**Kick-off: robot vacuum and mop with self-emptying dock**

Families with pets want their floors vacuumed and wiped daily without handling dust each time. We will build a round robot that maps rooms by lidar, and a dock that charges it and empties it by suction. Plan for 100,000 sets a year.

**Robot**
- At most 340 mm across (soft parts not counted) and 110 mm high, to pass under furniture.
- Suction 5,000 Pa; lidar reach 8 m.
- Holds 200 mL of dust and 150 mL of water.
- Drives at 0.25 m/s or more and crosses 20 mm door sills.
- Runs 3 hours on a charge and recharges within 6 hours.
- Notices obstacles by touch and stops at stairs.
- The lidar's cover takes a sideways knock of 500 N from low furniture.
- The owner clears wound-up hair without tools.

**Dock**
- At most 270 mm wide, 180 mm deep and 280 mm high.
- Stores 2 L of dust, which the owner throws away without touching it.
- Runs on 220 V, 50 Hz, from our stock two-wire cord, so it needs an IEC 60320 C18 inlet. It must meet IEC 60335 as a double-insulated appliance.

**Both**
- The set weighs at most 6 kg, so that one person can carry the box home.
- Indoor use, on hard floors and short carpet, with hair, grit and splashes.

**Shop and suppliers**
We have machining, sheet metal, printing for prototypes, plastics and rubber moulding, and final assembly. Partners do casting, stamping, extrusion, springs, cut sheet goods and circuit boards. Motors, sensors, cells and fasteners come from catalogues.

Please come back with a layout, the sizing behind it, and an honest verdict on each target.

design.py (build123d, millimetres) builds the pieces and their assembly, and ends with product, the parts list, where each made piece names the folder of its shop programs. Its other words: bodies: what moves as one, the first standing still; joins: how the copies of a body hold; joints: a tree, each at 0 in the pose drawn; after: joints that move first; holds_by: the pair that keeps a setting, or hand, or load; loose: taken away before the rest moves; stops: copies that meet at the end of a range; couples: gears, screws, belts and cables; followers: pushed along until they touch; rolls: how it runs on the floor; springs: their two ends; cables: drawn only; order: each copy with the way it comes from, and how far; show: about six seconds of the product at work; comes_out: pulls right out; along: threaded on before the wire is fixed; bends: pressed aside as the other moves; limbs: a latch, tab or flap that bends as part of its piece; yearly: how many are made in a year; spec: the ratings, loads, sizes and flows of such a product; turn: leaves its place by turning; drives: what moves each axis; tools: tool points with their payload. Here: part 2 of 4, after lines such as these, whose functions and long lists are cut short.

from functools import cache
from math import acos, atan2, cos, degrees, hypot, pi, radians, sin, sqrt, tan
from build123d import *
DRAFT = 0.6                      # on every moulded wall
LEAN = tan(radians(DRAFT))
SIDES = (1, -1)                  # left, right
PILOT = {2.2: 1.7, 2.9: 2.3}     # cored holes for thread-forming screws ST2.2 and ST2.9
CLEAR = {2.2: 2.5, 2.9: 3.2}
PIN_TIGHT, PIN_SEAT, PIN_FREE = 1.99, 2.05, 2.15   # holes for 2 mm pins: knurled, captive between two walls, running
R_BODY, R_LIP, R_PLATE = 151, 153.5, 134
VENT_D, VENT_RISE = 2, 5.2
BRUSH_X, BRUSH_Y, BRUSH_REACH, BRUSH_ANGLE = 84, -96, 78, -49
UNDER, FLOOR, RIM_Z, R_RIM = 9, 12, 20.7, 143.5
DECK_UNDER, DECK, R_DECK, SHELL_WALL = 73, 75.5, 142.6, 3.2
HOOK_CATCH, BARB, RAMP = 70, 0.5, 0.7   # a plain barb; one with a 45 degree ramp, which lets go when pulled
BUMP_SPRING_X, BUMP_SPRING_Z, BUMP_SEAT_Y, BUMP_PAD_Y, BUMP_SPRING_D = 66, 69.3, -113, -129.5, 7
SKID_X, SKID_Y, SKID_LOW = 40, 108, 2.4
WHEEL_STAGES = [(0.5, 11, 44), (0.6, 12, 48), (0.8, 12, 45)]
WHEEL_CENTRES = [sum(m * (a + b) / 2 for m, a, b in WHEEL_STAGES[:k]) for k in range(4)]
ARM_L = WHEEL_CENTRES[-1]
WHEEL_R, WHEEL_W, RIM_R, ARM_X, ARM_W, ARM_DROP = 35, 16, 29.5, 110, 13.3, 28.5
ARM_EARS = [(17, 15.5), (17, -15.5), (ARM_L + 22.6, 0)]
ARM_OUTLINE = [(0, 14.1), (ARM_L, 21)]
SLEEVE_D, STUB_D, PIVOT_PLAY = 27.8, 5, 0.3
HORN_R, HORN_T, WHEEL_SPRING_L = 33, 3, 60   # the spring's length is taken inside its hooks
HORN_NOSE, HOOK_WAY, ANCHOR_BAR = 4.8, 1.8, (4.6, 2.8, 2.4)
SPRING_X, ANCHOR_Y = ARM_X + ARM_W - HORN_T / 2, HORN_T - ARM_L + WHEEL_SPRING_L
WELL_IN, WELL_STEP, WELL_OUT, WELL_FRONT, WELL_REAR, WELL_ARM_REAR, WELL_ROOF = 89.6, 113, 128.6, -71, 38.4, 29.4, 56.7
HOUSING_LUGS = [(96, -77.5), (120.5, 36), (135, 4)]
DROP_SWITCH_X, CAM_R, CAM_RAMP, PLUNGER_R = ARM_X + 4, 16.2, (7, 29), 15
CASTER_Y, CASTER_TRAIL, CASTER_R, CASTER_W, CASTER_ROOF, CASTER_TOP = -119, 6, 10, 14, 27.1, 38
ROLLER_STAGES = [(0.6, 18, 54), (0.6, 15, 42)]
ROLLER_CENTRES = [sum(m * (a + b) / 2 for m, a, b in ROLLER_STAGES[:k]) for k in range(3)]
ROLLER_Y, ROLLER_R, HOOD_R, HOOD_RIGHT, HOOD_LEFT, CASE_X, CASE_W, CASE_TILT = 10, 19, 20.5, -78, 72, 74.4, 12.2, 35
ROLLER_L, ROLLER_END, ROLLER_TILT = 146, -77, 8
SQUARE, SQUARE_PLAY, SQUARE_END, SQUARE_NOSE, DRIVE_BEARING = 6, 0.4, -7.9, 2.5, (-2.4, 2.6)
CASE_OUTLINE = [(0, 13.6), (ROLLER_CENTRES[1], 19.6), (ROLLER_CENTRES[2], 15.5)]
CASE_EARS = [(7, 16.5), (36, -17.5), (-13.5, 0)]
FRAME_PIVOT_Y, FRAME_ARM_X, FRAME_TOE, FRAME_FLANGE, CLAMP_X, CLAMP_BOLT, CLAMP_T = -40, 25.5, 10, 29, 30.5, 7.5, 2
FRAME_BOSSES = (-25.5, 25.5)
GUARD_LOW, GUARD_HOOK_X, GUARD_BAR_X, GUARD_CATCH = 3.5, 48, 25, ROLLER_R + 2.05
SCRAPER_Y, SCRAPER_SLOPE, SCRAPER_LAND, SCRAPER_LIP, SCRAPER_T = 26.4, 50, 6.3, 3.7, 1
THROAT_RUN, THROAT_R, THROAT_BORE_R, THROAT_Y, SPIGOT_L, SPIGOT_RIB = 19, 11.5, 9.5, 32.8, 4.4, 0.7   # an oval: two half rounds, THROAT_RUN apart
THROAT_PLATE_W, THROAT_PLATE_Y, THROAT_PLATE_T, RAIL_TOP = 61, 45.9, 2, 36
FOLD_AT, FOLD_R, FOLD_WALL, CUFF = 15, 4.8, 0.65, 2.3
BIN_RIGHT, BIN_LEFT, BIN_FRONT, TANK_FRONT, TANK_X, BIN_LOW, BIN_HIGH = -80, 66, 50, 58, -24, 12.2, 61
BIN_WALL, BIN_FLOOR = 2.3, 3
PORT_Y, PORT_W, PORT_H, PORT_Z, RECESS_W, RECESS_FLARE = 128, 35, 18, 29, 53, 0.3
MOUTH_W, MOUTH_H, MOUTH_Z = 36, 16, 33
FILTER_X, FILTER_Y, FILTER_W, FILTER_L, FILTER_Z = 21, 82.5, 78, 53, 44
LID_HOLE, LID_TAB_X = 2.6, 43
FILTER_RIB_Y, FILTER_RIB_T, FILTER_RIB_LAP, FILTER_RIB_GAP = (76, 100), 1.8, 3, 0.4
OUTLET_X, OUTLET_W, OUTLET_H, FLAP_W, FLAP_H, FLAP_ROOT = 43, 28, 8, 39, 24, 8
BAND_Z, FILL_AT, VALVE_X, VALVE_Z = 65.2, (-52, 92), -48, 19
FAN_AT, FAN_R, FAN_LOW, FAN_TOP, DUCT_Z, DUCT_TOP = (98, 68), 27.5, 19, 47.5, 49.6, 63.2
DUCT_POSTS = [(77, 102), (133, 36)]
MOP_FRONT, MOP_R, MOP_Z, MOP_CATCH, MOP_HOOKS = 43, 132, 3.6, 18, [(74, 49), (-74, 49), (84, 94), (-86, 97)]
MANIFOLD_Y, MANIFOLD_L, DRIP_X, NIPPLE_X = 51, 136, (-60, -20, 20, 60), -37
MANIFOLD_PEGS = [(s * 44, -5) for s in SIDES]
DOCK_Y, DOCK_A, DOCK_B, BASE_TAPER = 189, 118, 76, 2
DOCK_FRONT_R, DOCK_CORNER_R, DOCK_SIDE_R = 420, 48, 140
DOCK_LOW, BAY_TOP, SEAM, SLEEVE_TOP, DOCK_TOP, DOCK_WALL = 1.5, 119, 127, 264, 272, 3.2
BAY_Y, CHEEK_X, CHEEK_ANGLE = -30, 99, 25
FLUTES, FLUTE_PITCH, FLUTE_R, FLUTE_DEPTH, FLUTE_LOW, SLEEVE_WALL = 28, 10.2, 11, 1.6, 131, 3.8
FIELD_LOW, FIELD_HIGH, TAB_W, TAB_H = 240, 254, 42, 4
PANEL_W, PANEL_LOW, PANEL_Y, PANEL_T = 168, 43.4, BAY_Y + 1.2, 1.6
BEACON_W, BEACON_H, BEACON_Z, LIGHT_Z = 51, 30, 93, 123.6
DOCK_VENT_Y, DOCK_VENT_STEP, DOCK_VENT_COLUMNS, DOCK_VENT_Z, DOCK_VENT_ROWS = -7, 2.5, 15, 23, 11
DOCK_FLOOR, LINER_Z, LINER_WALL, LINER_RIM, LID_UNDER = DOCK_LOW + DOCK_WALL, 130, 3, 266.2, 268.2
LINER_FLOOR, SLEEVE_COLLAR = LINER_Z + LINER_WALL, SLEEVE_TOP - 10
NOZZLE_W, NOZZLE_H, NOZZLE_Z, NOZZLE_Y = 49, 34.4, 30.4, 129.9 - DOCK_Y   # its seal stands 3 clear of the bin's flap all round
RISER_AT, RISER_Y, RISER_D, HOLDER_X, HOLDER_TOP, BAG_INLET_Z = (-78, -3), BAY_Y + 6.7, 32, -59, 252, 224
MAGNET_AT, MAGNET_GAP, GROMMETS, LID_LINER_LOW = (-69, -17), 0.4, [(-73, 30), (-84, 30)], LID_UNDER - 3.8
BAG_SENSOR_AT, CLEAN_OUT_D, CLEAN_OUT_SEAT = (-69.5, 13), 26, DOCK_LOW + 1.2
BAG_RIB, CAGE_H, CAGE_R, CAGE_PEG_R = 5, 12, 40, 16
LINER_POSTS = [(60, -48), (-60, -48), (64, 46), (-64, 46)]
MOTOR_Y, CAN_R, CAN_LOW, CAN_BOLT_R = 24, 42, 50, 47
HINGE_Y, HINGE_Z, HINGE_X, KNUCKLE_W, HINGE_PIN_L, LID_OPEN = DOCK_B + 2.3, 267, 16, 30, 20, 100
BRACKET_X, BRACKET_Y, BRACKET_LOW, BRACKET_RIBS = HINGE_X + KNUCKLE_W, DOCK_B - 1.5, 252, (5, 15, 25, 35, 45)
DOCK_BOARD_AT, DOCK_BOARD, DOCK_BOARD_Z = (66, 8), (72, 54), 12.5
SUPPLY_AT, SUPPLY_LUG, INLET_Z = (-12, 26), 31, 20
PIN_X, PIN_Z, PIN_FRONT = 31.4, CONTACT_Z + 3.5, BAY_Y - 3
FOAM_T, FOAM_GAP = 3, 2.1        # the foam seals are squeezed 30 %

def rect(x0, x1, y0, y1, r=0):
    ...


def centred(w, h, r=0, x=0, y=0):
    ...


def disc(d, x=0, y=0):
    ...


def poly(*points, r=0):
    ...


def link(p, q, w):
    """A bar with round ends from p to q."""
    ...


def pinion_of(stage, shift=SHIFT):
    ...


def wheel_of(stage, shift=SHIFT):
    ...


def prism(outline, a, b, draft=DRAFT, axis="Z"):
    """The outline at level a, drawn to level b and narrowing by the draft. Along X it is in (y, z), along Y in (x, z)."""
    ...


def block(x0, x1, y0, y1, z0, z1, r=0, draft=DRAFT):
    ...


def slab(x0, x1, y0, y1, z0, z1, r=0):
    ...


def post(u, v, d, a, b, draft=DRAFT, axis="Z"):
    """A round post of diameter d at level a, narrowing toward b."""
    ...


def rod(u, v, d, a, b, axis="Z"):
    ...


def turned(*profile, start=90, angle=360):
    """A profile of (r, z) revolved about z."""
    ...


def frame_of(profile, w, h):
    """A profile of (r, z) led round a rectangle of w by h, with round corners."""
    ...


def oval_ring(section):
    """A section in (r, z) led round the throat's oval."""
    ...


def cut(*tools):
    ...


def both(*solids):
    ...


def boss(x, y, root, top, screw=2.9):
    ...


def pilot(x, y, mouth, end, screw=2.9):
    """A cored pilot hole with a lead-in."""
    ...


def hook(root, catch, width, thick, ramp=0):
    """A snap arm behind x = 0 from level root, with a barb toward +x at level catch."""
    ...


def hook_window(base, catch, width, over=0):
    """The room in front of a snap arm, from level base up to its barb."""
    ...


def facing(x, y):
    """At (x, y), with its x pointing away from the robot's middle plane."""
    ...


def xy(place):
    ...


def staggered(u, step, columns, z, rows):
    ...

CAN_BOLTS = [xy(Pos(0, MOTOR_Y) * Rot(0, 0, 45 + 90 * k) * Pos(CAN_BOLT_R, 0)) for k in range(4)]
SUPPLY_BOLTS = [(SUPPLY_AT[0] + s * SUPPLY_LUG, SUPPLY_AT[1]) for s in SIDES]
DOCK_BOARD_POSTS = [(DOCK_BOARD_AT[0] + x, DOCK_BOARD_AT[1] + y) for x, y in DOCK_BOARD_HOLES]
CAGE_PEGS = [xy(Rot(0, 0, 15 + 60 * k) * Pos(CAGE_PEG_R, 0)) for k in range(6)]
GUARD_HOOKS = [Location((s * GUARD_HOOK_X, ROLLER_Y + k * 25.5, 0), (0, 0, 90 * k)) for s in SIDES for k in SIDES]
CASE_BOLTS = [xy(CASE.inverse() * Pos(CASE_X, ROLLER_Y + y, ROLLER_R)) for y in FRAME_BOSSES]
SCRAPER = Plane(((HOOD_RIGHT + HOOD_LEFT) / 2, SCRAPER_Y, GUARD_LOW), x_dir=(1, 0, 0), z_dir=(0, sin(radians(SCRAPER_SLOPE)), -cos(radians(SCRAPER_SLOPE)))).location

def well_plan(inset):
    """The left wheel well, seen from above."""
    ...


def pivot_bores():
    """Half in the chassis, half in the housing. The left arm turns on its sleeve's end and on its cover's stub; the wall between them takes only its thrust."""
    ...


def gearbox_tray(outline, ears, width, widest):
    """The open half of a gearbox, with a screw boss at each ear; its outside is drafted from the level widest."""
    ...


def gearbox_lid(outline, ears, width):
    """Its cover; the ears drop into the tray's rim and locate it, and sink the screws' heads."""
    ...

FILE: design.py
def make_wheel_arm_cover():
    """Its stub runs in the well's outer wall, so that the spring pulls between the arm's bearings."""
    shoulder, end = ARM_W + 3.1, WELL_OUT - ARM_X
    with BuildPart() as part:
        add([gearbox_lid(ARM_OUTLINE, ARM_EARS, ARM_W), rod(0, 0, STUB_D + 3, ARM_W + 1, shoulder), *[rod(x, 0, 5, ARM_W + 1, ARM_W + 2.8) for x in WHEEL_CENTRES[1:3]]])
        add(post(0, 0, STUB_D, shoulder, end))
        cut(*[rod(x, 0, PIN_SEAT, 0, ARM_W + 1.8) for x in WHEEL_CENTRES[1:3]], rod(ARM_L, 0, 6.2, 0, 20), post(0, 0, 3, ARM_W, end - 1.5))
    return part.part


def cluster(wheel, wheel_z, pinion, pinion_z, recess):
    """A wheel and the next stage's pinion in one, on a 2 mm pin; recess (inner d, outer d, from, to) thins the wheel's web."""
    inner, outer, a, b = recess
    solid = prism(wheel, *wheel_z, 0) + prism(pinion, *pinion_z, 0)
    return solid.cut(rod(0, 0, outer, a, b) - rod(0, 0, inner, a, b), rod(0, 0, PIN_FREE, 0, 20))


def make_first_gear():
    with BuildPart() as part:
        add(cluster(wheel_of(WHEEL_STAGES[0]), (3.5, 7), pinion_of(WHEEL_STAGES[1]), (7, ARM_W - 0.2), (6, 17, 3.5, 5)))
    return part.part


def make_second_gear():
    with BuildPart() as part:
        add(cluster(wheel_of(WHEEL_STAGES[1]), (8.6, ARM_W - 0.2), pinion_of(WHEEL_STAGES[2]), (3.5, 8.6), (6.4, 23, 10.8, ARM_W)))
    return part.part


def make_axle_gear():
    """The last wheel, with the axle: it runs in the bush and in the cover, and two flats drive the wheel."""
    with BuildPart() as part:
        add([prism(wheel_of(WHEEL_STAGES[2]), 3, 8, 0), post(0, 0, 7.92, 3, -13), rod(0, 0, 11, 2.2, 3)])
        cut(rod(0, 0, 29, 5.4, 8))
        add([post(0, 0, 8, 5, ARM_W - 0.2), rod(0, 0, 6, 8, ARM_W + 2)])
        cut(*[block(-6, 6, s * 2.75, s * 6, -13.1, -8) for s in SIDES], pilot(0, 0, -13, -3.5), post(0, 0, 3.6, ARM_W + 2, -2))
    return part.part


def make_wheel():
    low, high = -1 - WHEEL_W, -1
    with BuildPart() as part:
        add(turned((0, -14.6), (RIM_R - 2.2, -14.6), (RIM_R - 2.15, low), (RIM_R - 0.17, low), (RIM_R, high), (RIM_R - 1.8, high), (RIM_R - 2, -12.8), (0, -12.8)))
        add([post(0, 0, 12, -13, -8), turned((9, -13), (10.6, -13), (10.4, -3), (9.2, -3))])   # hub, and the labyrinth round the arm's boss
        add([Rot(0, 0, 60 * k) * block(10, RIM_R - 1.2, -0.7, 0.7, -13, -6) for k in range(6)])
        cut(rod(0, 0, 7.9, -13, -7) & slab(-5, 5, -2.85, 2.85, -14, -7), rod(0, 0, CLEAR[2.9], -16, -12))
    return part.part


def make_tyre():
    """Two staggered rows of tread blocks."""
    low, high, blocks = -1 - WHEEL_W, -1, 18
    middle = (low + high) / 2
    with BuildPart() as part:
        add(turned((RIM_R - 0.17, low), (WHEEL_R - 0.1, low), (WHEEL_R, middle), (WHEEL_R - 0.1, high), (RIM_R, high), start=5))
        cut(*[Rot(0, 0, (k + row / 2) * 360 / blocks) * block(WHEEL_R - 1.6, WHEEL_R + 2, -2, 2, end, middle) for k in range(blocks) for row, end in enumerate((low, high))])
    return part.part


def horn_stop_y():
    """Where the horn meets the end of its slot, with the wheel fully down."""
    a = radians(ARM_DROP)
    return HORN_T / cos(a) + (WELL_ROOF + 2 - WHEEL_R) * tan(a) - ARM_L


def wheel_hood(inset):
    t = inset
    arch = rod(0, WHEEL_R, 2 * (WHEEL_R + 3 - 0.9 * t), 80, 120, "X") & block(WELL_IN + 0.3 + t, WELL_STEP - 0.3 - t, -50, 50, WELL_ROOF - 1, 80)
    return prism(well_plan(t), WHEEL_R, WELL_ROOF + 2 - t) + arch


def anchor_window():
    """The room under the anchor's bar, down through the roof."""
    w, long, high = ANCHOR_BAR
    return block(SPRING_X - w / 2, SPRING_X + w / 2, ANCHOR_Y - long, ANCHOR_Y + 0.1, WHEEL_R + HORN_R - high / 2, WELL_ROOF - 1.5, 0, -3.5)


def spring_anchor():
    """A bar before two cheeks; the spring's hook goes down between them and round the bar."""
    (w, long, high), z = ANCHOR_BAR, WHEEL_R + HORN_R
    cheeks = block(SPRING_X - 4, SPRING_X + 4, ANCHOR_Y - 0.1, ANCHOR_Y + 6, WELL_ROOF + 1.5, z + high / 2)
    bar = block(SPRING_X - w / 2, SPRING_X + w / 2, ANCHOR_Y - long, ANCHOR_Y + 1, z - high / 2, z + high / 2)
    return cheeks + bar - block(SPRING_X - HOOK_WAY / 2, SPRING_X + HOOK_WAY / 2, ANCHOR_Y, ANCHOR_Y + 7, z + high / 2, WELL_ROOF + 1)


def make_left_wheel_housing():
    top, guide = WELL_ROOF + 2, WHEEL_R + CAM_R + 0.8
    with BuildPart() as part:
        add(wheel_hood(0))
        add([prism(link(p, q, 8), WHEEL_R, WHEEL_R + 2, 0) for p, q in zip(HOUSING_LUGS, ((96, -70), (120.5, 28), (127, 4)))])
        cut(wheel_hood(2))
        add([block(ARM_X - 2.4, ARM_X - 0.05, WELL_FRONT + 1, -37.5, WELL_ROOF + 0.5, WHEEL_R), post(DROP_SWITCH_X, -ARM_L, 5, WELL_ROOF + 0.5, guide)])   # pivot's wall, plunger's guide
        add([spring_anchor(), boss(DROP_SWITCH_X - 6, -ARM_L, top - 0.5, top + 6.5, 2.2)])
        add([block(WELL_STEP - 1.5, SPRING_X - 4.3, y - 1.2, y + 1.2, top - 0.5, DECK_UNDER) for y in (-5, 5)])   # struts lead a load on the deck straight to the arm's stop, past the lugs
        cut(*pivot_bores(), slab(SPRING_X - 2.2, SPRING_X + 2.2, -ARM_L - 6.5, horn_stop_y(), WELL_ROOF - 1, top + 1))
        cut(*[rod(x, y, CLEAR[2.9], WHEEL_R, WHEEL_R + 3) for x, y in HOUSING_LUGS], rod(DROP_SWITCH_X, -ARM_L, 2.2, guide, top + 1),
            pilot(DROP_SWITCH_X - 6, -ARM_L, top + 6.5, top - 0.2, 2.2), anchor_window())
    return part.part


def make_right_wheel_housing():
    with BuildPart() as part:
        add(make_left_wheel_housing())
        mirror(about=Plane.YZ, mode=Mode.REPLACE)
    return part.part


def tube(outer, inner, length):
    with BuildPart() as part:
        with BuildSketch():
            Circle(outer / 2)
            Circle(inner / 2, mode=Mode.SUBTRACT)
        extrude(amount=length)
    return part.part


WHEEL_SPRING, BUMPER_SPRING = (7.5, 0.8), (BUMP_SPRING_D, 0.5)   # outside diameter, wire


def make_wheel_spring():
    return tube(WHEEL_SPRING[0], WHEEL_SPRING[0] - 2 * WHEEL_SPRING[1], WHEEL_SPRING_L)


def make_bumper_spring():
    return tube(BUMPER_SPRING[0], BUMPER_SPRING[0] - 2 * BUMPER_SPRING[1], BUMP_SEAT_Y - BUMP_PAD_Y)


# ================================================================ caster

def make_caster_fork():
    half = CASTER_W / 2 + 0.4
    with BuildPart() as part:
        add([rod(0, 0, 28, 22, 24.4), post(0, 0, 8.4, 24, CASTER_ROOF - 0.1)])
        cheek = prism(poly((-7, 22.5), (CASTER_TRAIL - 3.5, CASTER_R - 3.5), (CASTER_TRAIL + 3.3, CASTER_R - 3.5), (CASTER_TRAIL + 3.6, 22.5)), half - 1, half + 4, 0, "X")
        add(both(cheek & block(half - 0.15, half + 2.5, -8, CASTER_TRAIL + 5, 22.5, CASTER_R - 3.5)))
        cut(rod(0, 0, STEM_D - 0.04, 20, 30), rod(CASTER_TRAIL, CASTER_R, PIN_TIGHT, -12, 12, "X"))
    return part.part


def make_caster_wheel():
    """A barrel, cored from both ends."""
    h, r = CASTER_W / 2, CASTER_R
    with BuildPart() as part:
        with BuildSketch(Plane.XZ):
            with BuildLine():
                ThreePointArc((r - 1.6, -h), (r, 0), (r - 1.6, h))
                Polyline((r - 1.6, h), (r - 3, h), (r - 3.2, 1), (3, 1), (2.8, h), (1.1, h), (1.1, -h), (2.8, -h), (3, -1), (r - 3.2, -1), (r - 3, -h), (r - 1.6, -h))
            make_face()
        revolve(axis=Axis.Z)
    return part.part


STEM_D, STEM_HEAD, STEM_L, STEM_GROOVE = 4, (7, 1.4), 19, (3.2, CASTER_TOP + 0.1 - 22, 0.65)


def make_caster_stem():
    """Headed, with a rolled groove for a DIN 6799 clip."""
    r, (head, high), (groove, z, w) = STEM_D / 2, STEM_HEAD, STEM_GROOVE
    with BuildPart() as part:
        add(turned((0, -high), (head / 2 - 0.3, -high), (head / 2, 0.3 - high), (head / 2, 0), (r, 0), (r, z), (groove / 2, z), (groove / 2, z + w), (r, z + w),
                   (r, STEM_L - 0.4), (r - 0.4, STEM_L), (0, STEM_L)))
    return part.part


# ================================================================ roller

def hood(radius, x0, x1, end):
    """Half a drum round the roller, from its axis to the level end, with drafted end faces."""
    return rod(ROLLER_Y, ROLLER_R, 2 * radius, x0 - 1, x1 + 1, "X") & block(x0, x1, ROLLER_Y - 30, ROLLER_Y + 30, ROLLER_R, end)


def cap_seat(end):
    """Half the pocket for the roller's bearing cap, outside and inside."""
    way = 1 if end > ROLLER_R else -1
    return (block(HOOD_RIGHT - 7, HOOD_RIGHT - 1, ROLLER_Y - 11.2, ROLLER_Y + 11.2, ROLLER_R, ROLLER_R + way * 11),
            block(HOOD_RIGHT - 5.1, HOOD_RIGHT - 2.3, ROLLER_Y - 9.2, ROLLER_Y + 9.2, ROLLER_R, ROLLER_R + way * 9.1))


def roller_ways():
    """Where the bearing cap and the drive pass the end walls."""
    return [rod(ROLLER_Y, ROLLER_R, 12.4, HOOD_RIGHT - 3, HOOD_RIGHT + 1, "X"), rod(ROLLER_Y, ROLLER_R, 20.3, HOOD_LEFT - 1, CASE_X + 1, "X")]


def oval(r, z=0):
    return link((-THROAT_RUN / 2, z), (THROAT_RUN / 2, z), 2 * r)


def spigot():
    """A neck with a rib, over which a cuff of the bellows snaps."""
    r, rib = THROAT_R, THROAT_R + SPIGOT_RIB
    return oval_ring(poly((r - 3, -0.5), (r, -0.5), (r, CUFF), (rib, CUFF + 0.1), (rib, CUFF + 0.9), (r - 0.4, SPIGOT_L), (r - 3, SPIGOT_L)))


def throat_bore(end=THROAT_Y + SPIGOT_L):
    return prism(oval(THROAT_BORE_R + (end - THROAT_Y - SPIGOT_L) * LEAN, MOUTH_Z), end, ROLLER_Y + 2, DRAFT, "Y")


def make_roller_frame():
    y, z, pivot = ROLLER_Y, ROLLER_R, FRAME_PIVOT_Y
    seat, pocket = cap_seat(50)
    with BuildPart() as part:
        flange = rect(HOOD_RIGHT - 2, CASE_X - 0.1, y - FRAME_FLANGE, y + FRAME_FLANGE) - rect(-THROAT_PLATE_W / 2, THROAT_PLATE_W / 2, y + HOOD_R + 1, 50)
        add([hood(HOOD_R + 2, HOOD_RIGHT - 2, CASE_X, 50), prism(flange, z, z + 2, 0), seat])
        # the throat stands on the hood and ends in a spigot
        half = THROAT_RUN / 2 + THROAT_R + 0.2
        stand = block(-half, half, y, THROAT_Y + 2, z, MOUTH_Z) & block(-30, 30, y - 2, THROAT_Y - 0.1, MOUTH_Z, z)
        add([stand, prism(oval(THROAT_R, MOUTH_Z), y, THROAT_Y, 0, "Y"), *[Pos(0, THROAT_Y, MOUTH_Z) * Rot(-90, 0, 0) * ring for ring in spigot()]])
        # arms with trunnions; their toes end the float
        web = prism(poly((pivot - FRAME_TOE, z), (y - 15, z), (y - 15, z + 14), (pivot, z + 8), (pivot - FRAME_TOE, z + 4)), 0, 40, 0, "X")
        web &= block(FRAME_ARM_X - 2.3, FRAME_ARM_X + 1.5, -60, 20, z, 40)
        add(both(web, rod(pivot, z, 4.4, FRAME_ARM_X - 1.4, CLAMP_X + 3, "X"), rod(pivot, z, 7, FRAME_ARM_X + 1, CLAMP_X - 2.9, "X")))
        add([rod(y + b, z, 5, CASE_X - 8, CASE_X, "X") for b in FRAME_BOSSES])
        cut(hood(HOOD_R, HOOD_RIGHT, HOOD_LEFT, 50), throat_bore(), pocket, *roller_ways())
        cut(*[rod(y + b, z, PILOT[2.2], CASE_X - 6, CASE_X + 1, "X") for b in FRAME_BOSSES], *[p * slab(-2.2, 0.05, -5.3, 5.3, z - 1, z + 2.1) for p in GUARD_HOOKS])
    return part.part


def make_roller_guard():
    y, z = ROLLER_Y, ROLLER_R
    seat, pocket = cap_seat(0)
    with BuildPart() as part:
        add([hood(HOOD_R + 2, HOOD_RIGHT - 2, CASE_X - 0.2, GUARD_LOW), seat])
        foot = prism(poly((-6.5, 9), (-0.2, 9), (-0.2, 11), (-2.8, 11), (-2.9, z), (-6.5, z)), -7, 7, 0, "Y") & block(-8, 2, -5.7, 5.7, z, 9)
        add([p * foot for p in GUARD_HOOKS] + [p * hook(9, GUARD_CATCH, 10, 1.2, RAMP) for p in GUARD_HOOKS])
        edge = (SCRAPER * Pos(0, -SCRAPER_LAND - 0.8)).position
        land = poly((SCRAPER_Y, GUARD_LOW), (edge.Y, edge.Z), (y + HOOD_R + 1.4, z - 3), (y + 12, GUARD_LOW))   # for the scraper
        add(prism(land, -90, 90, 0, "X") & block(HOOD_RIGHT - 1, CASE_X - 1.2, y, y + 30, z, GUARD_LOW))
        cut(hood(HOOD_R, HOOD_RIGHT, HOOD_LEFT, 0), pocket, *roller_ways())
        add(both(slab(GUARD_BAR_X - 1, GUARD_BAR_X + 1, y - 16, y + 16, GUARD_LOW, GUARD_LOW + 2)))   # bars that keep cords and fringes out
    return part.part


def make_scraper():
    """A rubber lip behind the roller: it closes the gap to the floor and turns flung grit up to the throat."""
    return pad(rect((HOOD_RIGHT - HOOD_LEFT) / 2, (HOOD_LEFT - HOOD_RIGHT) / 2, -SCRAPER_LAND, SCRAPER_LIP, 1), SCRAPER_T)


def make_pivot_clamp():
    with BuildPart() as part:
        add([prism(link((0, -CLAMP_BOLT), (0, CLAMP_BOLT), 5.4), 0, CLAMP_T, 0), rod(0, 0, 10, -3, 3, "X") & block(-2.7, 2.7, -6, 6, 0, 6)])
        cut(rod(0, 0, 4.7, -4, 4, "X"), *[rod(0, s * CLAMP_BOLT, CLEAR[2.2], 0, 3) for s in SIDES])
    return part.part


def make_roller_gear_case():
    """A sealed 688 bearing carries the drive gear."""
    output, (low, high) = ROLLER_CENTRES[2], DRIVE_BEARING
    with BuildPart() as part:
        add(gearbox_tray(CASE_OUTLINE, CASE_EARS, CASE_W, 0))
        add([prism(link(CASE_BOLTS[1], (output + 11, 7.7), 6), 0, 2, 0), post(output, 0, 20, 0, low - 1), rod(output, 0, 20, 0, high), rod(ROLLER_CENTRES[1], 0, 5, 1, 2.8)])
        cut(rod(0, 0, 12.4, -1, 2.1), *[rod(0, s * 8.5, 2.7, -1, 2.1) for s in SIDES], rod(ROLLER_CENTRES[1], 0, PIN_SEAT, 1.2, 4))
        cut(Pos(output, 0) * turned((0, low - 2), (6.8, low - 2), (6.8, low), (7.96, low), (7.96, high - 2), (8.2, high), (0, high)))
        cut(*[rod(x, y, CLEAR[2.2], -1, 2.1) for x, y in CASE_BOLTS])
    return part.part

def make_roller_gear_cover():
    with BuildPart() as part:
        add([gearbox_lid(CASE_OUTLINE, CASE_EARS, CASE_W), post(ROLLER_CENTRES[2] + 3.2, 0, 3.6, CASE_W + 0.5, 7.3)])   # the peg keeps the drive gear in
        cut(rod(ROLLER_CENTRES[1], 0, PIN_SEAT, 0, CASE_W + 1.1))
    return part.part


def make_roller_idler():
    with BuildPart() as part:
        add(cluster(wheel_of(ROLLER_STAGES[0], 0.2), (8, CASE_W - 0.2), pinion_of(ROLLER_STAGES[1], 0.3), (3, 8), (6.4, 27, 10, CASE_W)))
    return part.part


def make_roller_drive_gear():
    """Its square end drives the roller. Only 2.5 of it bear, and its nose is tapered, so that the roller can be swung down and drawn off."""
    low, high = DRIVE_BEARING
    with BuildPart() as part:
        add([prism(wheel_of(ROLLER_STAGES[1], 0.3), 3, 7.1, 0), rod(0, 0, 10.4, high, 3), turned((0, high), (4.03, high), (4.03, low + 0.4), (3.95, low), (0, low))])
        nose = SQUARE - 2 * (low - SQUARE_END) * LEAN
        add([prism(centred(SQUARE, SQUARE, 0.9), low, SQUARE_END), prism(centred(nose, nose, 0.85), SQUARE_END, SQUARE_END - SQUARE_NOSE, 12)])
        cut(rod(0, 0, 20, 5.2, 8) - rod(0, 0, 10.4, 5.2, 8), post(0, 0, 3, 7.1, SQUARE_END - 0.6))
    return part.part


def core_profile():
    return [(0, 0), (10, 0), (10 - ROLLER_L * LEAN, ROLLER_L), (0, ROLLER_L)]


def make_roller_core():
    """A 688 bearing sits in its open end."""
    end, half = ROLLER_L, (SQUARE + SQUARE_PLAY) / 2
    with BuildPart() as part:
        add([turned(*core_profile())])
        cut(turned((0, 0), (8.2, 0), (7.96, 2.2), (7.96, 5), (0, 5)), post(0, 0, 15.2, 5, end - 2))
        add(post(0, 0, 14, end - 1, end - 10))
        cut(block(-half, half, -half, half, end, end - 8, 0.8))
    return part.part


def make_roller_sleeve():
    """Four rubber vanes in a chevron that sweeps dirt to the throat, notched for the guard's bars."""
    middle, vanes, twist = -ROLLER_END, 4, 35
    with BuildPart() as part:
        add(rod(0, 0, 24.8, 1, ROLLER_L - 1))
        for end in (1.5, ROLLER_L - 1.5):
            steps = [Pos(0, 0, middle + (end - middle) * k / 3) * Rot(0, 0, twist * k / 3) * poly((10.5, -1.1), (ROLLER_R - 0.02, -0.6), (ROLLER_R - 0.02, 0.6), (10.5, 1.1)).outer_wire() for k in range(4)]
            add([Rot(0, 0, 30 + k * 360 / vanes) * Solid.make_loft(steps) for k in range(vanes)])
        cut(turned(*core_profile()), *[rod(0, 0, 44, middle + s * GUARD_BAR_X - 2, middle + s * GUARD_BAR_X + 2) - rod(0, 0, 25.4, 0, ROLLER_L) for s in SIDES])
    return part.part


def make_bearing_cap():
    with BuildPart() as part:
        add([slab(-9, 9, -9, 9, -5.9, -3.5, 2), post(0, 0, 10.4, -3.6, 0), rod(0, 0, 8.06, -1, 4.6)])
        chamfer(part.edges().group_by(Axis.Z)[-1], 0.4)
        cut(post(0, 0, 5, -5.9, 3))
    return part.part


def make_bellows():
    """Silicone of 30 Shore A: one thin, deep fold between two cuffs that are stretched over the spigots of roller frame and throat plate."""
    half, inner = (THROAT_PLATE_Y - THROAT_Y) / 2, THROAT_R - 0.2
    with BuildSketch() as section:
        with BuildLine():
            for s in SIDES:
                Polyline((FOLD_AT, s * FOLD_R), (inner + 2, s * FOLD_R), (inner + 2, s * half), (inner, s * half), (inner, s * (half - CUFF)), (FOLD_AT, s * (FOLD_R - FOLD_WALL)))
            for r in (FOLD_R, FOLD_R - FOLD_WALL):
                ThreePointArc((FOLD_AT, r), (FOLD_AT + r, 0), (FOLD_AT, -r))
        make_face()
    with BuildPart() as part:
        add(oval_ring(section.face()))
    return part.part


def make_throat_plate():
    """It carries the bellows' rear cuff and the seal for the bin's mouth, and slides into the chassis' rails; the upper shell holds its tongue down."""
    half, low, shoulder, top = THROAT_PLATE_W / 2, FLOOR - MOUTH_Z, DUCT_Z - 1.2 - MOUTH_Z, BAND_Z - 0.3 - MOUTH_Z
    outline = [(half - 1.5, low), (half, low + 1.5), (half, shoulder), (14, shoulder), (8, top)]
    with BuildPart() as part:
        with BuildSketch():
            Polygon(*outline, *[(-x, y) for x, y in outline[::-1]], align=None)
        extrude(amount=-THROAT_PLATE_T)
        add(spigot())
        cut(prism(oval(THROAT_BORE_R), -THROAT_PLATE_T, SPIGOT_L))
    return part.part


def make_side_brush():
    """A hub that snaps over the bead of a square post, with three arms that hold the tufts."""
    with BuildPart() as part:
        add(turned((0, 4), (10, 4), (12, 6), (12, 8.4), (10, 8.4), (9.6, 6), (4.4, 6), (4.4, 8.4), (0, 8.4), start=60))
        arm = prism(poly((10.4, 4.8), (32, 2.6), (32, 5.5), (10.4, 7.6)), -2.1, 2.1, 0, "Y")
        add([Rot(0, 0, 120 * k) * arm for k in range(3)])
        cut(slab(-2.52, 2.52, -2.52, 2.52, 3, 9), slab(-3, 3, -3, 3, 3, 5.05), *[Rot(0, 0, 120 * k) * tuft() for k in range(3)])
    return part.part


def tuft():
    side = prism(poly((22, 4.2), (BRUSH_REACH, 0.1), (BRUSH_REACH, 1.3), (22, 5.4)), -3, 3, 0, "Y")
    return side & prism(poly((22, -1.1), (32, -1.2), (BRUSH_REACH, -2.3), (BRUSH_REACH, 2.3), (32, 1.2), (22, 1.1)), 0, 10, 0)


def make_tuft():
    with BuildPart() as part:
        add(tuft())
    return part.part


# ================================================================ bin, tank, fan duct and mop

def bin_plan(inset=0):
    t = inset
    w = RECESS_W / 2 + t * (hypot(1, RECESS_FLARE) - RECESS_FLARE)
    recess = poly((-w, PORT_Y - t), (w, PORT_Y - t), (w + 40 * RECESS_FLARE, PORT_Y - t + 40), (-w - 40 * RECESS_FLARE, PORT_Y - t + 40))   # leads the dock's nozzle in
    return (disc(2 * (R_BODY - 0.3 - t)) & rect(BIN_RIGHT + t, BIN_LEFT - t, BIN_FRONT + t, 170)) - rect(-100, TANK_X + t, 0, TANK_FRONT + t) - recess


def bin_body(inset=0, plan=None):
    t = inset
    chamfered = turned((0, BIN_LOW + t), (140 - t / 3, BIN_LOW + t), (155 - t / 3, BIN_LOW + 10 + t), (155, 70), (0, 70), start=-90)
    return prism(plan or bin_plan(t), BIN_HIGH, BIN_LOW + t) & chamfered


def dust_plan(inset=BIN_WALL):
    return bin_plan(inset) & rect(TANK_X + inset, 100, 0, 170)


def tank_plan(inset=BIN_WALL):
    return bin_plan(inset) & rect(-100, TANK_X + 2.4 - inset, TANK_FRONT, 170)


def bin_openings():
    """Mouth, valve seat, emptying port, air outlet. Mouth and outlet face forward, so that the bin closes squarely on both seals."""
    return (prism(centred(MOUTH_W, MOUTH_H, 3, 0, MOUTH_Z), 0, BIN_FRONT + 4, 0, "Y"), rod(VALVE_X, VALVE_Z, 6.1, 0, TANK_FRONT + 4, "Y"),
            prism(centred(PORT_W, PORT_H, 3, 0, PORT_Z), PORT_Y - 4, 190, 0, "Y"), block(OUTLET_X - OUTLET_W / 2, OUTLET_X + OUTLET_W / 2, BIN_FRONT - 2, BIN_FRONT + 4, BIN_HIGH, BIN_HIGH - OUTLET_H))


def make_bin():
    """Dust on the left (0.22 L round the filter), water on the right (0.18 L)."""
    with BuildPart() as part:
        add(bin_body())
        cut(bin_body(BIN_FLOOR, dust_plan()), bin_body(BIN_FLOOR, tank_plan()))
        # ribs under the frames of mesh and filter keep them in the lid against the dock's suction
        add([block(wall, FILTER_X + s * (FILTER_W / 2 - FILTER_RIB_LAP), y - FILTER_RIB_T / 2, y + FILTER_RIB_T / 2, BIN_LOW + BIN_FLOOR - 0.5, FILTER_Z - FILTER_RIB_GAP)
             for s, wall in zip(SIDES, (BIN_LEFT - BIN_WALL / 2, TANK_X + BIN_WALL / 2)) for y in FILTER_RIB_Y])
        cut(*bin_openings())
    return part.part


def filter_outline(grow):
    return centred(FILTER_W + 2 * grow, FILTER_L + 2 * grow, max(1.5 + grow, 0.5), FILTER_X, FILTER_Y)


LATCH_R, LATCH_TOP, LATCH_PRESS = R_BODY - SHELL_WALL - 0.65, BAND_Z + 1.2, 7
LATCH_IN, LATCH_OUT, LATCH_END, LATCH_T, LEDGE_Y, LEDGE_Z = 16, 23, 148.8, 1.4, 133, 52


def finger_dish(inset=0):
    """Under the lid's tab."""
    t, front = inset, FILTER_Y + FILTER_L / 2 + LID_HOLE + 1.2
    return block(LID_TAB_X - 13 + t, LID_TAB_X + 13 - t, front + t, front + 16 - t, BIN_HIGH + 2, BIN_HIGH - 5 + t, 4 - t)


def make_bin_top():
    """Welded on the bin. Two spring arms latch behind the shell's rear band; between them a ledge, 11.6 under the band, takes the fingers that press and pull."""
    z, top = BIN_HIGH, BIN_HIGH + 2
    with BuildPart() as part:
        add([prism(bin_plan(), z, top, 0), finger_dish()])
        add(prism(tank_plan(BIN_WALL + 0.15), z, z - 1.5, 0) - prism(tank_plan(BIN_WALL + 1.5), z, z - 1.5, 0))   # locating lip
        catch = prism(poly((LATCH_R - 6, top - 0.1), (LATCH_R, top - 0.1), (LATCH_R, LATCH_TOP), (LATCH_R - 2.2, LATCH_TOP)), LATCH_IN, LATCH_OUT, 0, "X")
        catch &= block(LATCH_IN + 1, LATCH_OUT - 1, 130, 160, z, 70) & post(0, 0, 2 * LATCH_R, top - 1, 70)
        add(both(slab(LATCH_IN, LATCH_OUT, PORT_Y - 1, LATCH_END, top - LATCH_T, top), catch))
        cheeks = block(-LATCH_IN - 0.3, LATCH_IN + 0.3, LATCH_END - 9, LATCH_END, top, LEDGE_Z) - block(1.3 - LATCH_IN, LATCH_IN - 1.3, 120, 160, top, LEDGE_Z)
        ledge = poly((LEDGE_Y, LEDGE_Z), (LATCH_END - 0.15, LEDGE_Z), (LATCH_END - 0.15, LEDGE_Z + 2.8), (LATCH_END - 1.4, LEDGE_Z + 2.8), (LATCH_END - 2, LEDGE_Z + 1.6), (LEDGE_Y, LEDGE_Z + 1.6))
        add([cheeks, prism(ledge, 1 - LATCH_IN, LATCH_IN - 1, 0, "X")])
        cut(prism(filter_outline(LID_HOLE), z - 2, top + 1, 0), rod(*FILL_AT, 16, z - 2, top + 1), finger_dish(1.8))
    return part.part


def lid_outlet():
    return prism(rect(OUTLET_X - OUTLET_W / 2, OUTLET_X + OUTLET_W / 2, FILTER_Z + 10, BIN_HIGH, 1), FILTER_Y - FILTER_L / 2 + 2, 0, 0, "Y")


def make_bin_lid():
    """It carries mesh and filter, and leads the clean air forward; it is lifted by its tab."""
    z, rear = BIN_HIGH + 2, FILTER_Y + FILTER_L / 2
    with BuildPart() as part:
        add([prism(filter_outline(LID_HOLE + 1.3), z, z + 1.8, 0), slab(LID_TAB_X - 9, LID_TAB_X + 9, rear, rear + 10, z, z + 1.8, 2), prism(filter_outline(1.6), z, FILTER_Z)])
        cut(prism(filter_outline(0), FILTER_Z, z))
        add([block(FILTER_X + k - 0.7, FILTER_X + k + 0.7, rear - FILTER_L + 14, rear + 0.5, z + 0.5, FILTER_Z + 10) for k in (-18, 18)])
        cut(lid_outlet())
    return part.part


def make_filter_seal():
    """A collar round the bin's lid; its ridge is squeezed 0.3 in the bin's top. On three sides its bead snaps under that and keeps the lid in."""
    corner, z = 1.5, BIN_HIGH
    inner, hole = corner + 1.6, corner + LID_HOLE
    bead, ridge = [(hole - 0.1, z - 1.5), (hole + 0.5, z - 0.7), (hole + 0.5, z - 0.3), (hole, z)], [(hole + 0.3, z + 0.8), (hole + 0.3, z + 1.2), (hole, z + 2)]
    profile = [(inner, z - 1.5), *bead, *ridge, (inner, z + 2)]
    with BuildPart() as part:
        add([Pos(FILTER_X, FILTER_Y) * side for side in frame_of(profile, FILTER_W - 2 * corner, FILTER_L - 2 * corner)])
        cut(slab(-100, 100, 0, FILTER_Y - FILTER_L / 2 + 3, z - 2, z))
    return part.part


def make_fill_plug():
    """Its pinhole lets air in as the pump draws, and is too fine to let water out."""
    with BuildPart() as part:
        add(turned((0, 0), (6, 0), (6, -4), (7.4, -4), (8.3, -3), (8.3, 0), (11, 0), (11, 1.6), (0, 1.6)))
        add(prism(link((0, 0), (0, 15), 7), 0, 1.6, 0))
        cut(rod(0, 0, 0.6, -1, 2))
    return part.part


def pad(outline, thick):
    """Die-cut sheet."""
    with BuildPart() as part:
        with BuildSketch():
            add(outline)
        extrude(amount=thick)
    return part.part


def make_mouth_flap():
    """Glued by its top edge inside the bin's mouth: the fan lifts it, and it keeps the dust in when the bin is carried."""
    return pad(centred(FLAP_W, FLAP_H, 3), 1)


def make_emptying_flap():
    """Glued by its top edge outside the port: the dock's suction lifts it, the fan's presses it shut."""
    return pad(centred(FLAP_W, FLAP_H, 3), 1.6)


def make_mouth_seal():
    return pad(centred(MOUTH_W + 11, MOUTH_H + 12, 3) - centred(MOUTH_W + 2, MOUTH_H + 3, 3), FOAM_T)


def make_outlet_seal():
    """A U between the filter's box and the bin's wall, so that no dust passes the filter by; the bin's top closes it."""
    return pad(rect(-OUTLET_W / 2 - 4, OUTLET_W / 2 + 4, -OUTLET_H - 4, 0) - rect(-OUTLET_W / 2, OUTLET_W / 2, -OUTLET_H, 1), FOAM_T)


def duct_plan(inset=0):
    """From the bin's front, round its corner and over the fan."""
    (x, y), mouth, right, side = FAN_AT, BIN_FRONT - FOAM_GAP, OUTLET_X - OUTLET_W / 2 - 6, BIN_LEFT + 2.1
    outline = poly((right, mouth), (right, mouth - 4.4), (OUTLET_X, 23), (WELL_IN - 4.6, 23), (WELL_IN - 0.6, WELL_REAR + 2.6), (x + 6, WELL_REAR + 2.6),
                   (x + 19.6, y - 18), (x + 19.6, y + 9), (x + 9, y + 20.2), (side, y + 20.2), (side, mouth))
    with BuildSketch() as sketch:
        add(outline)
        if inset:
            offset(amount=-inset)
    return sketch.face()


def duct_mouth(shrink=0, low=DUCT_Z + 3):
    return block(OUTLET_X - OUTLET_W / 2 + shrink, OUTLET_X + OUTLET_W / 2 - shrink, BIN_FRONT - FOAM_GAP - 3, BIN_FRONT, DUCT_TOP, low)


def make_fan_duct():
    x, y = FAN_AT
    with BuildPart() as part:
        add([prism(duct_plan(), DUCT_Z, DUCT_TOP), *[prism(link(p, q, 9), DUCT_Z, DUCT_Z + 2, 0) for p, q in zip(DUCT_POSTS, ((x - 12, y + 16), (x + 14, y - 16)))]])
        cut(prism(duct_plan(2), DUCT_TOP, DUCT_Z + 2), duct_mouth(), rod(x, y, 30, DUCT_Z - 1, DUCT_Z + 4), *[rod(*p, CLEAR[2.9], DUCT_Z, DUCT_Z + 3) for p in DUCT_POSTS])
    return part.part


def make_duct_lid():
    """Welded on the duct; its lip locates it, and closes the top of the mouth."""
    low, rim = DUCT_TOP - 1.6, duct_plan((DUCT_TOP - DUCT_Z) * LEAN)
    with BuildPart() as part:
        add([prism(rim, DUCT_TOP, DUCT_TOP + 1.8, 0), duct_mouth(0.15, low) & prism(rim, low, DUCT_TOP, 0)])
        add(prism(duct_plan(2.15), DUCT_TOP, low, 0))
        cut(prism(duct_plan(3.4), DUCT_TOP, low, 0))
    return part.part


def make_duct_seal():
    return pad(centred(OUTLET_W + 8, OUTLET_H + 9, 3) - centred(OUTLET_W, OUTLET_H + 1, 1.5), FOAM_T)


def make_ring_seal():
    """On the fan's inlet, behind the bag's collar and round the riser."""
    return pad(disc(39) - disc(28.4), FOAM_T)


def make_fan_mount():
    with BuildPart() as part:
        add(turned((10, FAN_LOW - 1.6), (18, FAN_LOW - 1.6), (18.05, 24), (20.5, 24), (20.5, 26), (14.7, 26), (14.7, FAN_LOW), (10, FAN_LOW)))
    return part.part


def make_muffler():
    """A foam neck on the fan's outlet."""
    return pad(centred(23, 23, 2) - centred(15, 13.5, 1), 5)


def make_manifold():
    """A trough welded under the chassis; the outer holes are the larger, for even flow."""
    half = MANIFOLD_L / 2
    with BuildPart() as part:
        add(prism(link((4 - half, 0), (half - 4, 0), 8), UNDER, UNDER - 3, 0))
        add([rod(x, y, d, UNDER - 2, top) for x, y in MANIFOLD_PEGS for d, top in ((5, UNDER), (2.4, UNDER + 1.2))])
        cut(prism(link((4 - half, 0), (half - 4, 0), 4), UNDER, UNDER - 1.6, 0), *[rod(x, 0, 1 + abs(x) / 150, 0, UNDER) for x in DRIP_X])
    return part.part


def mop_plan(inset=0):
    return disc(2 * (MOP_R - inset)) & rect(-122 + inset, 122 - inset, MOP_FRONT + inset, 170)


def mop_openings():
    """For the drips and the chassis' skids."""
    return [disc(5, x, MANIFOLD_Y) for x in DRIP_X] + [centred(5, 19, 2, s * SKID_X, SKID_Y) for s in SIDES]


def mop_windows(over=0):
    return [facing(*p) * Pos(-0.05, 0) * hook_window(MOP_Z, MOP_CATCH + 0.05, 8, over) for p in MOP_HOOKS]


def make_mop_plate():
    """The pad stands 1.2 below the plane of caster and stopped wheel arms. The wheel springs take that up, and the weight that they
    don't carry presses the pad: about 2 N, and 4 N with a full tank."""
    top, front = MOP_Z + 2, MOP_FRONT
    with BuildPart() as part:
        add(prism(mop_plan(), MOP_Z, top, 0))
        nose = poly((front - 3.2, top), (front - 3.2, MOP_Z), (front - 1.2, 1.2), (front - 0.2, 1.2), (front - 0.15, MOP_Z), (front + 1, MOP_Z), (front + 1, top))
        add(prism(nose, -122, 122, 0, "X"))   # it shields the pad's leading edge
        add([block(x - 0.8, x + 0.8, 59, sqrt((MOP_R - 5) ** 2 - x * x), top - 0.5, UNDER) for x in (-100, -66, -22, 22, 66, 100)] + [block(-108, 108, 58.2, 59.8, top - 0.5, UNDER)])
        add([facing(*p) * Pos(-0.05, 0) * hook(top - 0.5, MOP_CATCH + 0.05, 8, 1.4, RAMP) for p in MOP_HOOKS])
        cut(*mop_windows(), *[prism(opening, 0, UNDER, 0) for opening in mop_openings()])
    return part.part


def make_mop_pad():
    return pad(mop_plan(), 2)


def make_fastener_tape():
    """It holds and backs the pad over its whole face."""
    return pad(mop_plan(0.5) - mop_openings(), (MOP_Z - 2) / 2)


# ================================================================ dock

def dock_corner():
    """The centre of the corner arcs, which touch the front's and the side's arcs."""
    front, side = Vector(0, DOCK_B - DOCK_FRONT_R), Vector(DOCK_A - DOCK_SIDE_R, 0)
    a, b, d = DOCK_FRONT_R - DOCK_CORNER_R, DOCK_SIDE_R - DOCK_CORNER_R, (side - front).length
    return front, side, front + ((side - front) / d * a).rotate(Axis.Z, -degrees(acos((a * a + d * d - b * b) / (2 * a * d))))


@cache
def dock_plan(inset=0):
    front, side, corner = dock_corner()
    p, q = [corner + (corner - c).normalized() * (DOCK_CORNER_R - inset) for c in (front, side)]
    ring = [(-p.X, p.Y), (p.X, p.Y), (q.X, q.Y), (q.X, -q.Y), (p.X, -p.Y), (-p.X, -p.Y), (-q.X, -q.Y), (-q.X, q.Y)]
    with BuildSketch() as sketch:
        with BuildLine():
            for k, r in enumerate([DOCK_FRONT_R, DOCK_CORNER_R, DOCK_SIDE_R, DOCK_CORNER_R] * 2):
                RadiusArc(ring[k], ring[(k + 1) % 8], r - inset)
        make_face()
    return sketch.face()


def along_front(run):
    """The point of the dock's outline so far from the middle of its front, and the way out there."""
    front, _, corner = dock_corner()
    turn = atan2(corner.X, corner.Y - front.Y)
    rest = abs(run) - turn * DOCK_FRONT_R
    centre, r, a = (front, DOCK_FRONT_R, abs(run) / DOCK_FRONT_R) if rest < 0 else (corner, DOCK_CORNER_R, turn + rest / DOCK_CORNER_R)
    s = 1 if run > 0 else -1
    return Vector(s * (centre.X + r * sin(a)), -centre.Y - r * cos(a)), Vector(s * sin(a), -cos(a))


def base_body(inset=0):
    """The dock's lower housing as a solid: a full band at the top, cut back to a bay between two cheeks below it."""
    t, x = inset, CHEEK_X - inset * tan(radians(CHEEK_ANGLE / 2))
    whole = prism(dock_plan(t), SEAM, DOCK_LOW + t, BASE_TAPER)
    half = [(x, BAY_Y + t), (x + 30, BAY_Y + t + 30 * tan(radians(CHEEK_ANGLE))), (x + 30, 100)]
    bay = poly(*half, *[(-u, v) for u, v in half[::-1]])
    roof = BAY_TOP + t * 0.8   # it rises toward the front by the draft
    band = poly((-100, roof + (100 + BAY_Y) * LEAN), (20, roof + (BAY_Y - 20) * LEAN), (20, SEAM + 1), (-100, SEAM + 1))
    return whole & (prism(bay, SEAM, 0) + prism(band, -140, 140, 0, "X"))


def dock_vents():
    side = lambda y: sqrt((DOCK_SIDE_R - 8) ** 2 - (abs(y) + 1) ** 2) + DOCK_A - DOCK_SIDE_R
    return [rod(y, z, VENT_D, s * side(y), s * (DOCK_A + 4), "X") for y, z in staggered(DOCK_VENT_Y, DOCK_VENT_STEP, DOCK_VENT_COLUMNS, DOCK_VENT_Z, DOCK_VENT_ROWS) for s in SIDES]


def riser_plan(inset=0):
    x, y = RISER_AT
    t = inset
    side = NOZZLE_W / 2 + 1.9 - t
    duct = poly((x - 18 + t, RISER_Y + t), (side, RISER_Y + t), (side, 4 - t), (x + 26 - t / 2, 4 - t), (x + 18 - t / 2, y + 18 - t), (x - 18 + t, y + 18 - t), r=5 - t)
    return duct + rect(side - 8, side, RISER_Y + t, RISER_Y + 10)   # square behind the seal's land


def inlet_opening():
    return prism(centred(27.5, 20, 2, 0, INLET_Z), 110, DOCK_B - 10, 0, "Y")


def light_pocket():
    return slab(-3, 3, DOCK_WALL + 0.2 - DOCK_B, DOCK_WALL + 11 - DOCK_B, LIGHT_Z - 2.4, LIGHT_Z)


def panel_outline(grow=0):
    """Notched for the nozzle."""
    return rect(-PANEL_W / 2 - grow, PANEL_W / 2 + grow, PANEL_LOW - grow, BAY_TOP - 0.5 + grow) - centred(NOZZLE_W + 2.4 - 2 * grow, NOZZLE_H + 2.4 - 2 * grow, 4, 0, NOZZLE_Z)


def clean_out_flange(grow=0, reach=24):
    return disc(CLEAN_OUT_D + 9 + 2 * grow) + link((0, 0), (reach, 0), 10 + 2 * grow)


def make_clean_out_plug():
    """Pulled out from below by its tab, it opens the duct at its bend and the riser along its length."""
    r = CLEAN_OUT_D / 2 + 0.2
    with BuildPart() as part:
        add(prism(clean_out_flange(), CLEAN_OUT_SEAT - 1.5, CLEAN_OUT_SEAT, 0))
        add(turned((0, CLEAN_OUT_SEAT), (r, CLEAN_OUT_SEAT), (r, DOCK_FLOOR), (r + 0.4, DOCK_FLOOR + 0.4), (r - 0.6, DOCK_FLOOR + 1.6), (r - 3, DOCK_FLOOR + 1.6), (r - 4, DOCK_FLOOR), (0, DOCK_FLOOR)))
    return part.part


def make_dock_base():
    root = DOCK_FLOOR - 1
    with BuildPart() as part:
        add(base_body())
        # the nozzle that reaches the bin's port
        add(prism(centred(NOZZLE_W + 0.7, NOZZLE_H + 0.7, 4, 0, NOZZLE_Z), BAY_Y + 2, NOZZLE_Y, DRAFT, "Y"))
        cut(base_body(DOCK_WALL), prism(centred(NOZZLE_W - 3.4, NOZZLE_H - 3.4, 2, 0, NOZZLE_Z), NOZZLE_Y - 0.01, BAY_Y + 6, DRAFT, "Y"))
        add(prism(dock_plan(1.4), SEAM, SEAM + 2.4, 0) - prism(dock_plan(DOCK_WALL), SEAM, SEAM + 3, 0))
        # posts for the liner, bosses for board, supply and beacon, a lip for the riser
        add([boss(x, y, BAY_TOP + 1, LINER_Z) if y < 0 else post(x, y, 17, root, LINER_Z - 9) + boss(x, y, LINER_Z - 10, LINER_Z) for x, y in LINER_POSTS])
        add([boss(x, y, root, DOCK_BOARD_Z, 2.9) for x, y in (*DOCK_BOARD_POSTS, *SUPPLY_BOLTS)] + [boss(0, BAY_Y - 5, BAY_TOP + 1, SEAM, 2.2)])
        add(prism(riser_plan(2.15), root, DOCK_FLOOR + 2, 0) - prism(riser_plan(3.6), root, DOCK_FLOOR + 2, 0))
        cut(*[post(x, y, 12.6, DOCK_LOW - 1, LINER_Z - 11.4) for x, y in LINER_POSTS if y > 0], *[pilot(x, y, LINER_Z, LINER_Z - 9) for x, y in LINER_POSTS],
            *[pilot(x, y, DOCK_BOARD_Z, root) for x, y in (*DOCK_BOARD_POSTS, *SUPPLY_BOLTS)], pilot(0, BAY_Y - 5, SEAM, BAY_TOP + 1, 2.2))
        cut(rod(*RISER_AT, CLEAN_OUT_D, DOCK_LOW, DOCK_FLOOR + 1), Pos(*RISER_AT) * prism(clean_out_flange(0.3, 32), DOCK_LOW - 1, CLEAN_OUT_SEAT, 0))   # under the riser
        # recess for the panel, beacon opening, status light, mains inlet (IEC 60320 C18, snap-in)
        cut(prism(panel_outline(0.2), BAY_Y - 3, PANEL_Y, 0, "Y"), prism(centred(BEACON_W - 10, BEACON_H - 10, 2, 0, BEACON_Z), BAY_Y, BAY_Y + 6, 0, "Y"),
            rod(0, LIGHT_Z, 3.1, -DOCK_B - 1, -DOCK_B + 4, "Y"), light_pocket(), inlet_opening())
        add([post(s * PIN_X, PIN_Z, 9.8, PANEL_Y + 0.5, PIN_FRONT + 1, DRAFT, "Y") for s in SIDES])   # collars for the contact pins
        cut(*dock_vents(), *[rod(s * PIN_X, PIN_Z, 7.1, PIN_FRONT, BAY_Y + 6, "Y") for s in SIDES])
    return part.part


def make_dock_panel():
    with BuildPart() as part:
        with BuildSketch():
            add(panel_outline())
            add(centred(BEACON_W + 0.8, BEACON_H + 0.8, 1.4, 0, BEACON_Z), mode=Mode.SUBTRACT)
            with Locations(*[(s * PIN_X, PIN_Z) for s in SIDES]):
                Circle(5.1, mode=Mode.SUBTRACT)
        extrude(amount=PANEL_T)
    return part.part


def make_beacon_window():
    with BuildPart() as part:
        with BuildSketch():
            RectangleRounded(BEACON_W, BEACON_H, 1)
        extrude(amount=PANEL_T + 0.4)
        chamfer(part.edges().group_by(Axis.Z)[-1], 0.4)
    return part.part


def tab_outline(grow=0):
    """The lid's finger tab, seen from the front."""
    w, z = TAB_W / 2 + grow, SLEEVE_TOP + 0.3
    return poly((-w, z), (-w + 4, z - TAB_H - grow), (w - 4, z - TAB_H - grow), (w, z))


def bracket_notch():
    """Where the hinge's bracket passes the sleeve."""
    return block(-BRACKET_X - 0.6, BRACKET_X + 0.6, 62, 80, SLEEVE_TOP + 0.1, BRACKET_LOW - 0.4)


def make_dock_sleeve():
    flutes = []
    for k in range(FLUTES):
        point, out = along_front((k - (FLUTES - 1) / 2) * FLUTE_PITCH)
        centre, top = point + out * (FLUTE_R - FLUTE_DEPTH - (FLUTE_LOW - SEAM) * LEAN), SLEEVE_TOP + 1
        flute = post(centre.X, centre.Y, 2 * (FLUTE_R + (top - FLUTE_LOW) * LEAN), top, FLUTE_LOW)
        flute &= Plane(point, x_dir=out, z_dir=(0, 0, 1)) * block(-5, 5, -FLUTE_PITCH / 2 - 1.5, FLUTE_PITCH / 2 + 1.5, top + 1, FLUTE_LOW - 1)
        flutes.append(flute - slab(-30, 30, -90, 0, FIELD_LOW, FIELD_HIGH) if abs(point.X) < TAB_W / 2 else flute)
    with BuildPart() as part:
        add(prism(dock_plan(), SEAM, SLEEVE_TOP))   # narrows upward by the draft
        cut(prism(dock_plan(SLEEVE_WALL), SEAM, SLEEVE_COLLAR), prism(dock_plan(5.75), SLEEVE_COLLAR, SLEEVE_TOP))   # the collar centres the liner
        cut(*flutes[::2])
        cut(*flutes[1::2])
        cut(prism(tab_outline(0.3), -80, -DOCK_B + 3.1, 0, "Y"), bracket_notch())
        cut(prism(dock_plan(1.3), SEAM, SEAM + 2.6, 0))   # rebate for the lower housing's lip
    return part.part


def liner_body(inset=0):
    return prism(dock_plan(5.85 + inset), LINER_RIM, LINER_Z + inset)


def knuckle(x0, x1, heel):
    """A hinge lug from the rear edge out round the pin."""
    low = SLEEVE_TOP + 0.3
    side = poly((DOCK_B - 6, low), (HINGE_Y + heel, low), (HINGE_Y + heel - 0.05, low + 1.8), (HINGE_Y + 1.6, HINGE_Z + 2.4), (DOCK_B - 3, DOCK_TOP - 0.9), (DOCK_B - 6, DOCK_TOP - 0.9))
    return prism(side, x0 - 1, x1 + 1, 0, "X") & block(x0, x1, 60, 90, low, DOCK_TOP)

def make_bag_liner():
    """The bag's chamber."""
    floor = LINER_FLOOR
    with BuildPart() as part:
        add([liner_body(), prism(dock_plan(4.1), SLEEVE_TOP, LINER_RIM, 0)])
        lug = poly((DOCK_B - 7, SLEEVE_TOP), (HINGE_Y + 2.6, SLEEVE_TOP), (HINGE_Y + 2.5, HINGE_Z + 1), (HINGE_Y + 1, HINGE_Z + 2.5), (HINGE_Y - 1, HINGE_Z + 2.5), (DOCK_B - 3, LINER_RIM), (DOCK_B - 7, LINER_RIM))
        add(prism(lug, -40, 40, 0, "X") & block(0.2 - HINGE_X, HINGE_X - 0.2, 60, 90, SLEEVE_TOP, DOCK_TOP))
        # a ribbed bracket under the lug takes the open lid's heels, and spreads their moment along the wall
        add(both(block(HINGE_X - 1, BRACKET_X + 0.2, 66, BRACKET_Y, SLEEVE_TOP, SLEEVE_TOP - 3.6)))
        add(both(*[block(x - 1.1, x + 1.1, 66, BRACKET_Y - 0.2, SLEEVE_TOP, BRACKET_LOW) for x in BRACKET_RIBS]))
        cut(liner_body(LINER_WALL), *both(rod(HINGE_Y, HINGE_Z, PIN_TIGHT, HINGE_X - HINGE_PIN_L / 2, HINGE_X, "X")))
        # rim for the motor filter; fins and pegs hold the bag 7 above it, so that air comes in from all sides
        add(post(0, MOTOR_Y, 63.4, floor - 0.5, floor + 5) - post(0, MOTOR_Y, 60, floor + 5, floor - 0.5))
        add([Pos(0, MOTOR_Y) * Rot(0, 0, 30 * k) * block(30.5, CAGE_R, -0.9, 0.9, floor - 0.5, floor + CAGE_H) for k in range(12)])
        add([post(x, MOTOR_Y + y, 3.6, floor - 0.5, floor + CAGE_H) for x, y in CAGE_PEGS])
        # ribs under the bag lead the air there; a grille over the motor
        add([block(46, 100 - abs(y) / 3, y - 0.8, y + 0.8, floor - 0.5, floor + BAG_RIB) for y in range(-36, 37, 18)])
        add([block(x - 0.8, x + 0.8, -58, MOTOR_Y - CAGE_R - 5 + abs(x) / 6, floor - 0.5, floor + BAG_RIB) for x in range(-36, 37, 18)])
        add([slab(RISER_AT[0] - 12, HOLDER_X - 6, RISER_AT[1] + s * 20.3, RISER_AT[1] + s * 21.85, floor - 0.5, floor + 2) for s in SIDES])   # tongues in the bag holder
        cut(*[rod(*xy(Pos(0, MOTOR_Y) * Rot(0, 0, 360 * k / n) * Pos(r, 0)), 7, LINER_Z - 1, floor + 1) for r, n in ((0, 1), (10.5, 6), (21, 12)) for k in range(n)])
        cut(rod(*RISER_AT, RISER_D - 1.6, LINER_Z - 1, floor + 1), *[rod(*p, 6, LINER_Z - 1, floor + 1) for p in GROMMETS], *[rod(x, y, CLEAR[2.9], LINER_Z - 1, floor + 1) for x, y in (*LINER_POSTS, *CAN_BOLTS)])
    return part.part


LID_INSET = (SLEEVE_TOP - SEAM) * LEAN


def lid_heel():
    """How far the knuckle's heel stands behind the pin, so that it meets the bracket with the lid open."""
    a, under = radians(LID_OPEN), HINGE_Z - SLEEVE_TOP - 0.3
    wall = HINGE_Y - BRACKET_Y + 3 * LEAN
    return (wall - under * sin(a)) / -cos(a)


def lid_notch():
    return block(-HINGE_X - 0.05, HINGE_X + 0.05, 60, 90, SLEEVE_TOP, LID_UNDER)


def knuckle_bore(end):
    """It fits the pin at its inner end and is relieved beyond."""
    step = HINGE_X + HINGE_PIN_L / 2
    return rod(HINGE_Y, HINGE_Z, PIN_FREE, HINGE_X - 1, step, "X") + rod(HINGE_Y, HINGE_Z, 2.7, step, end, "X")
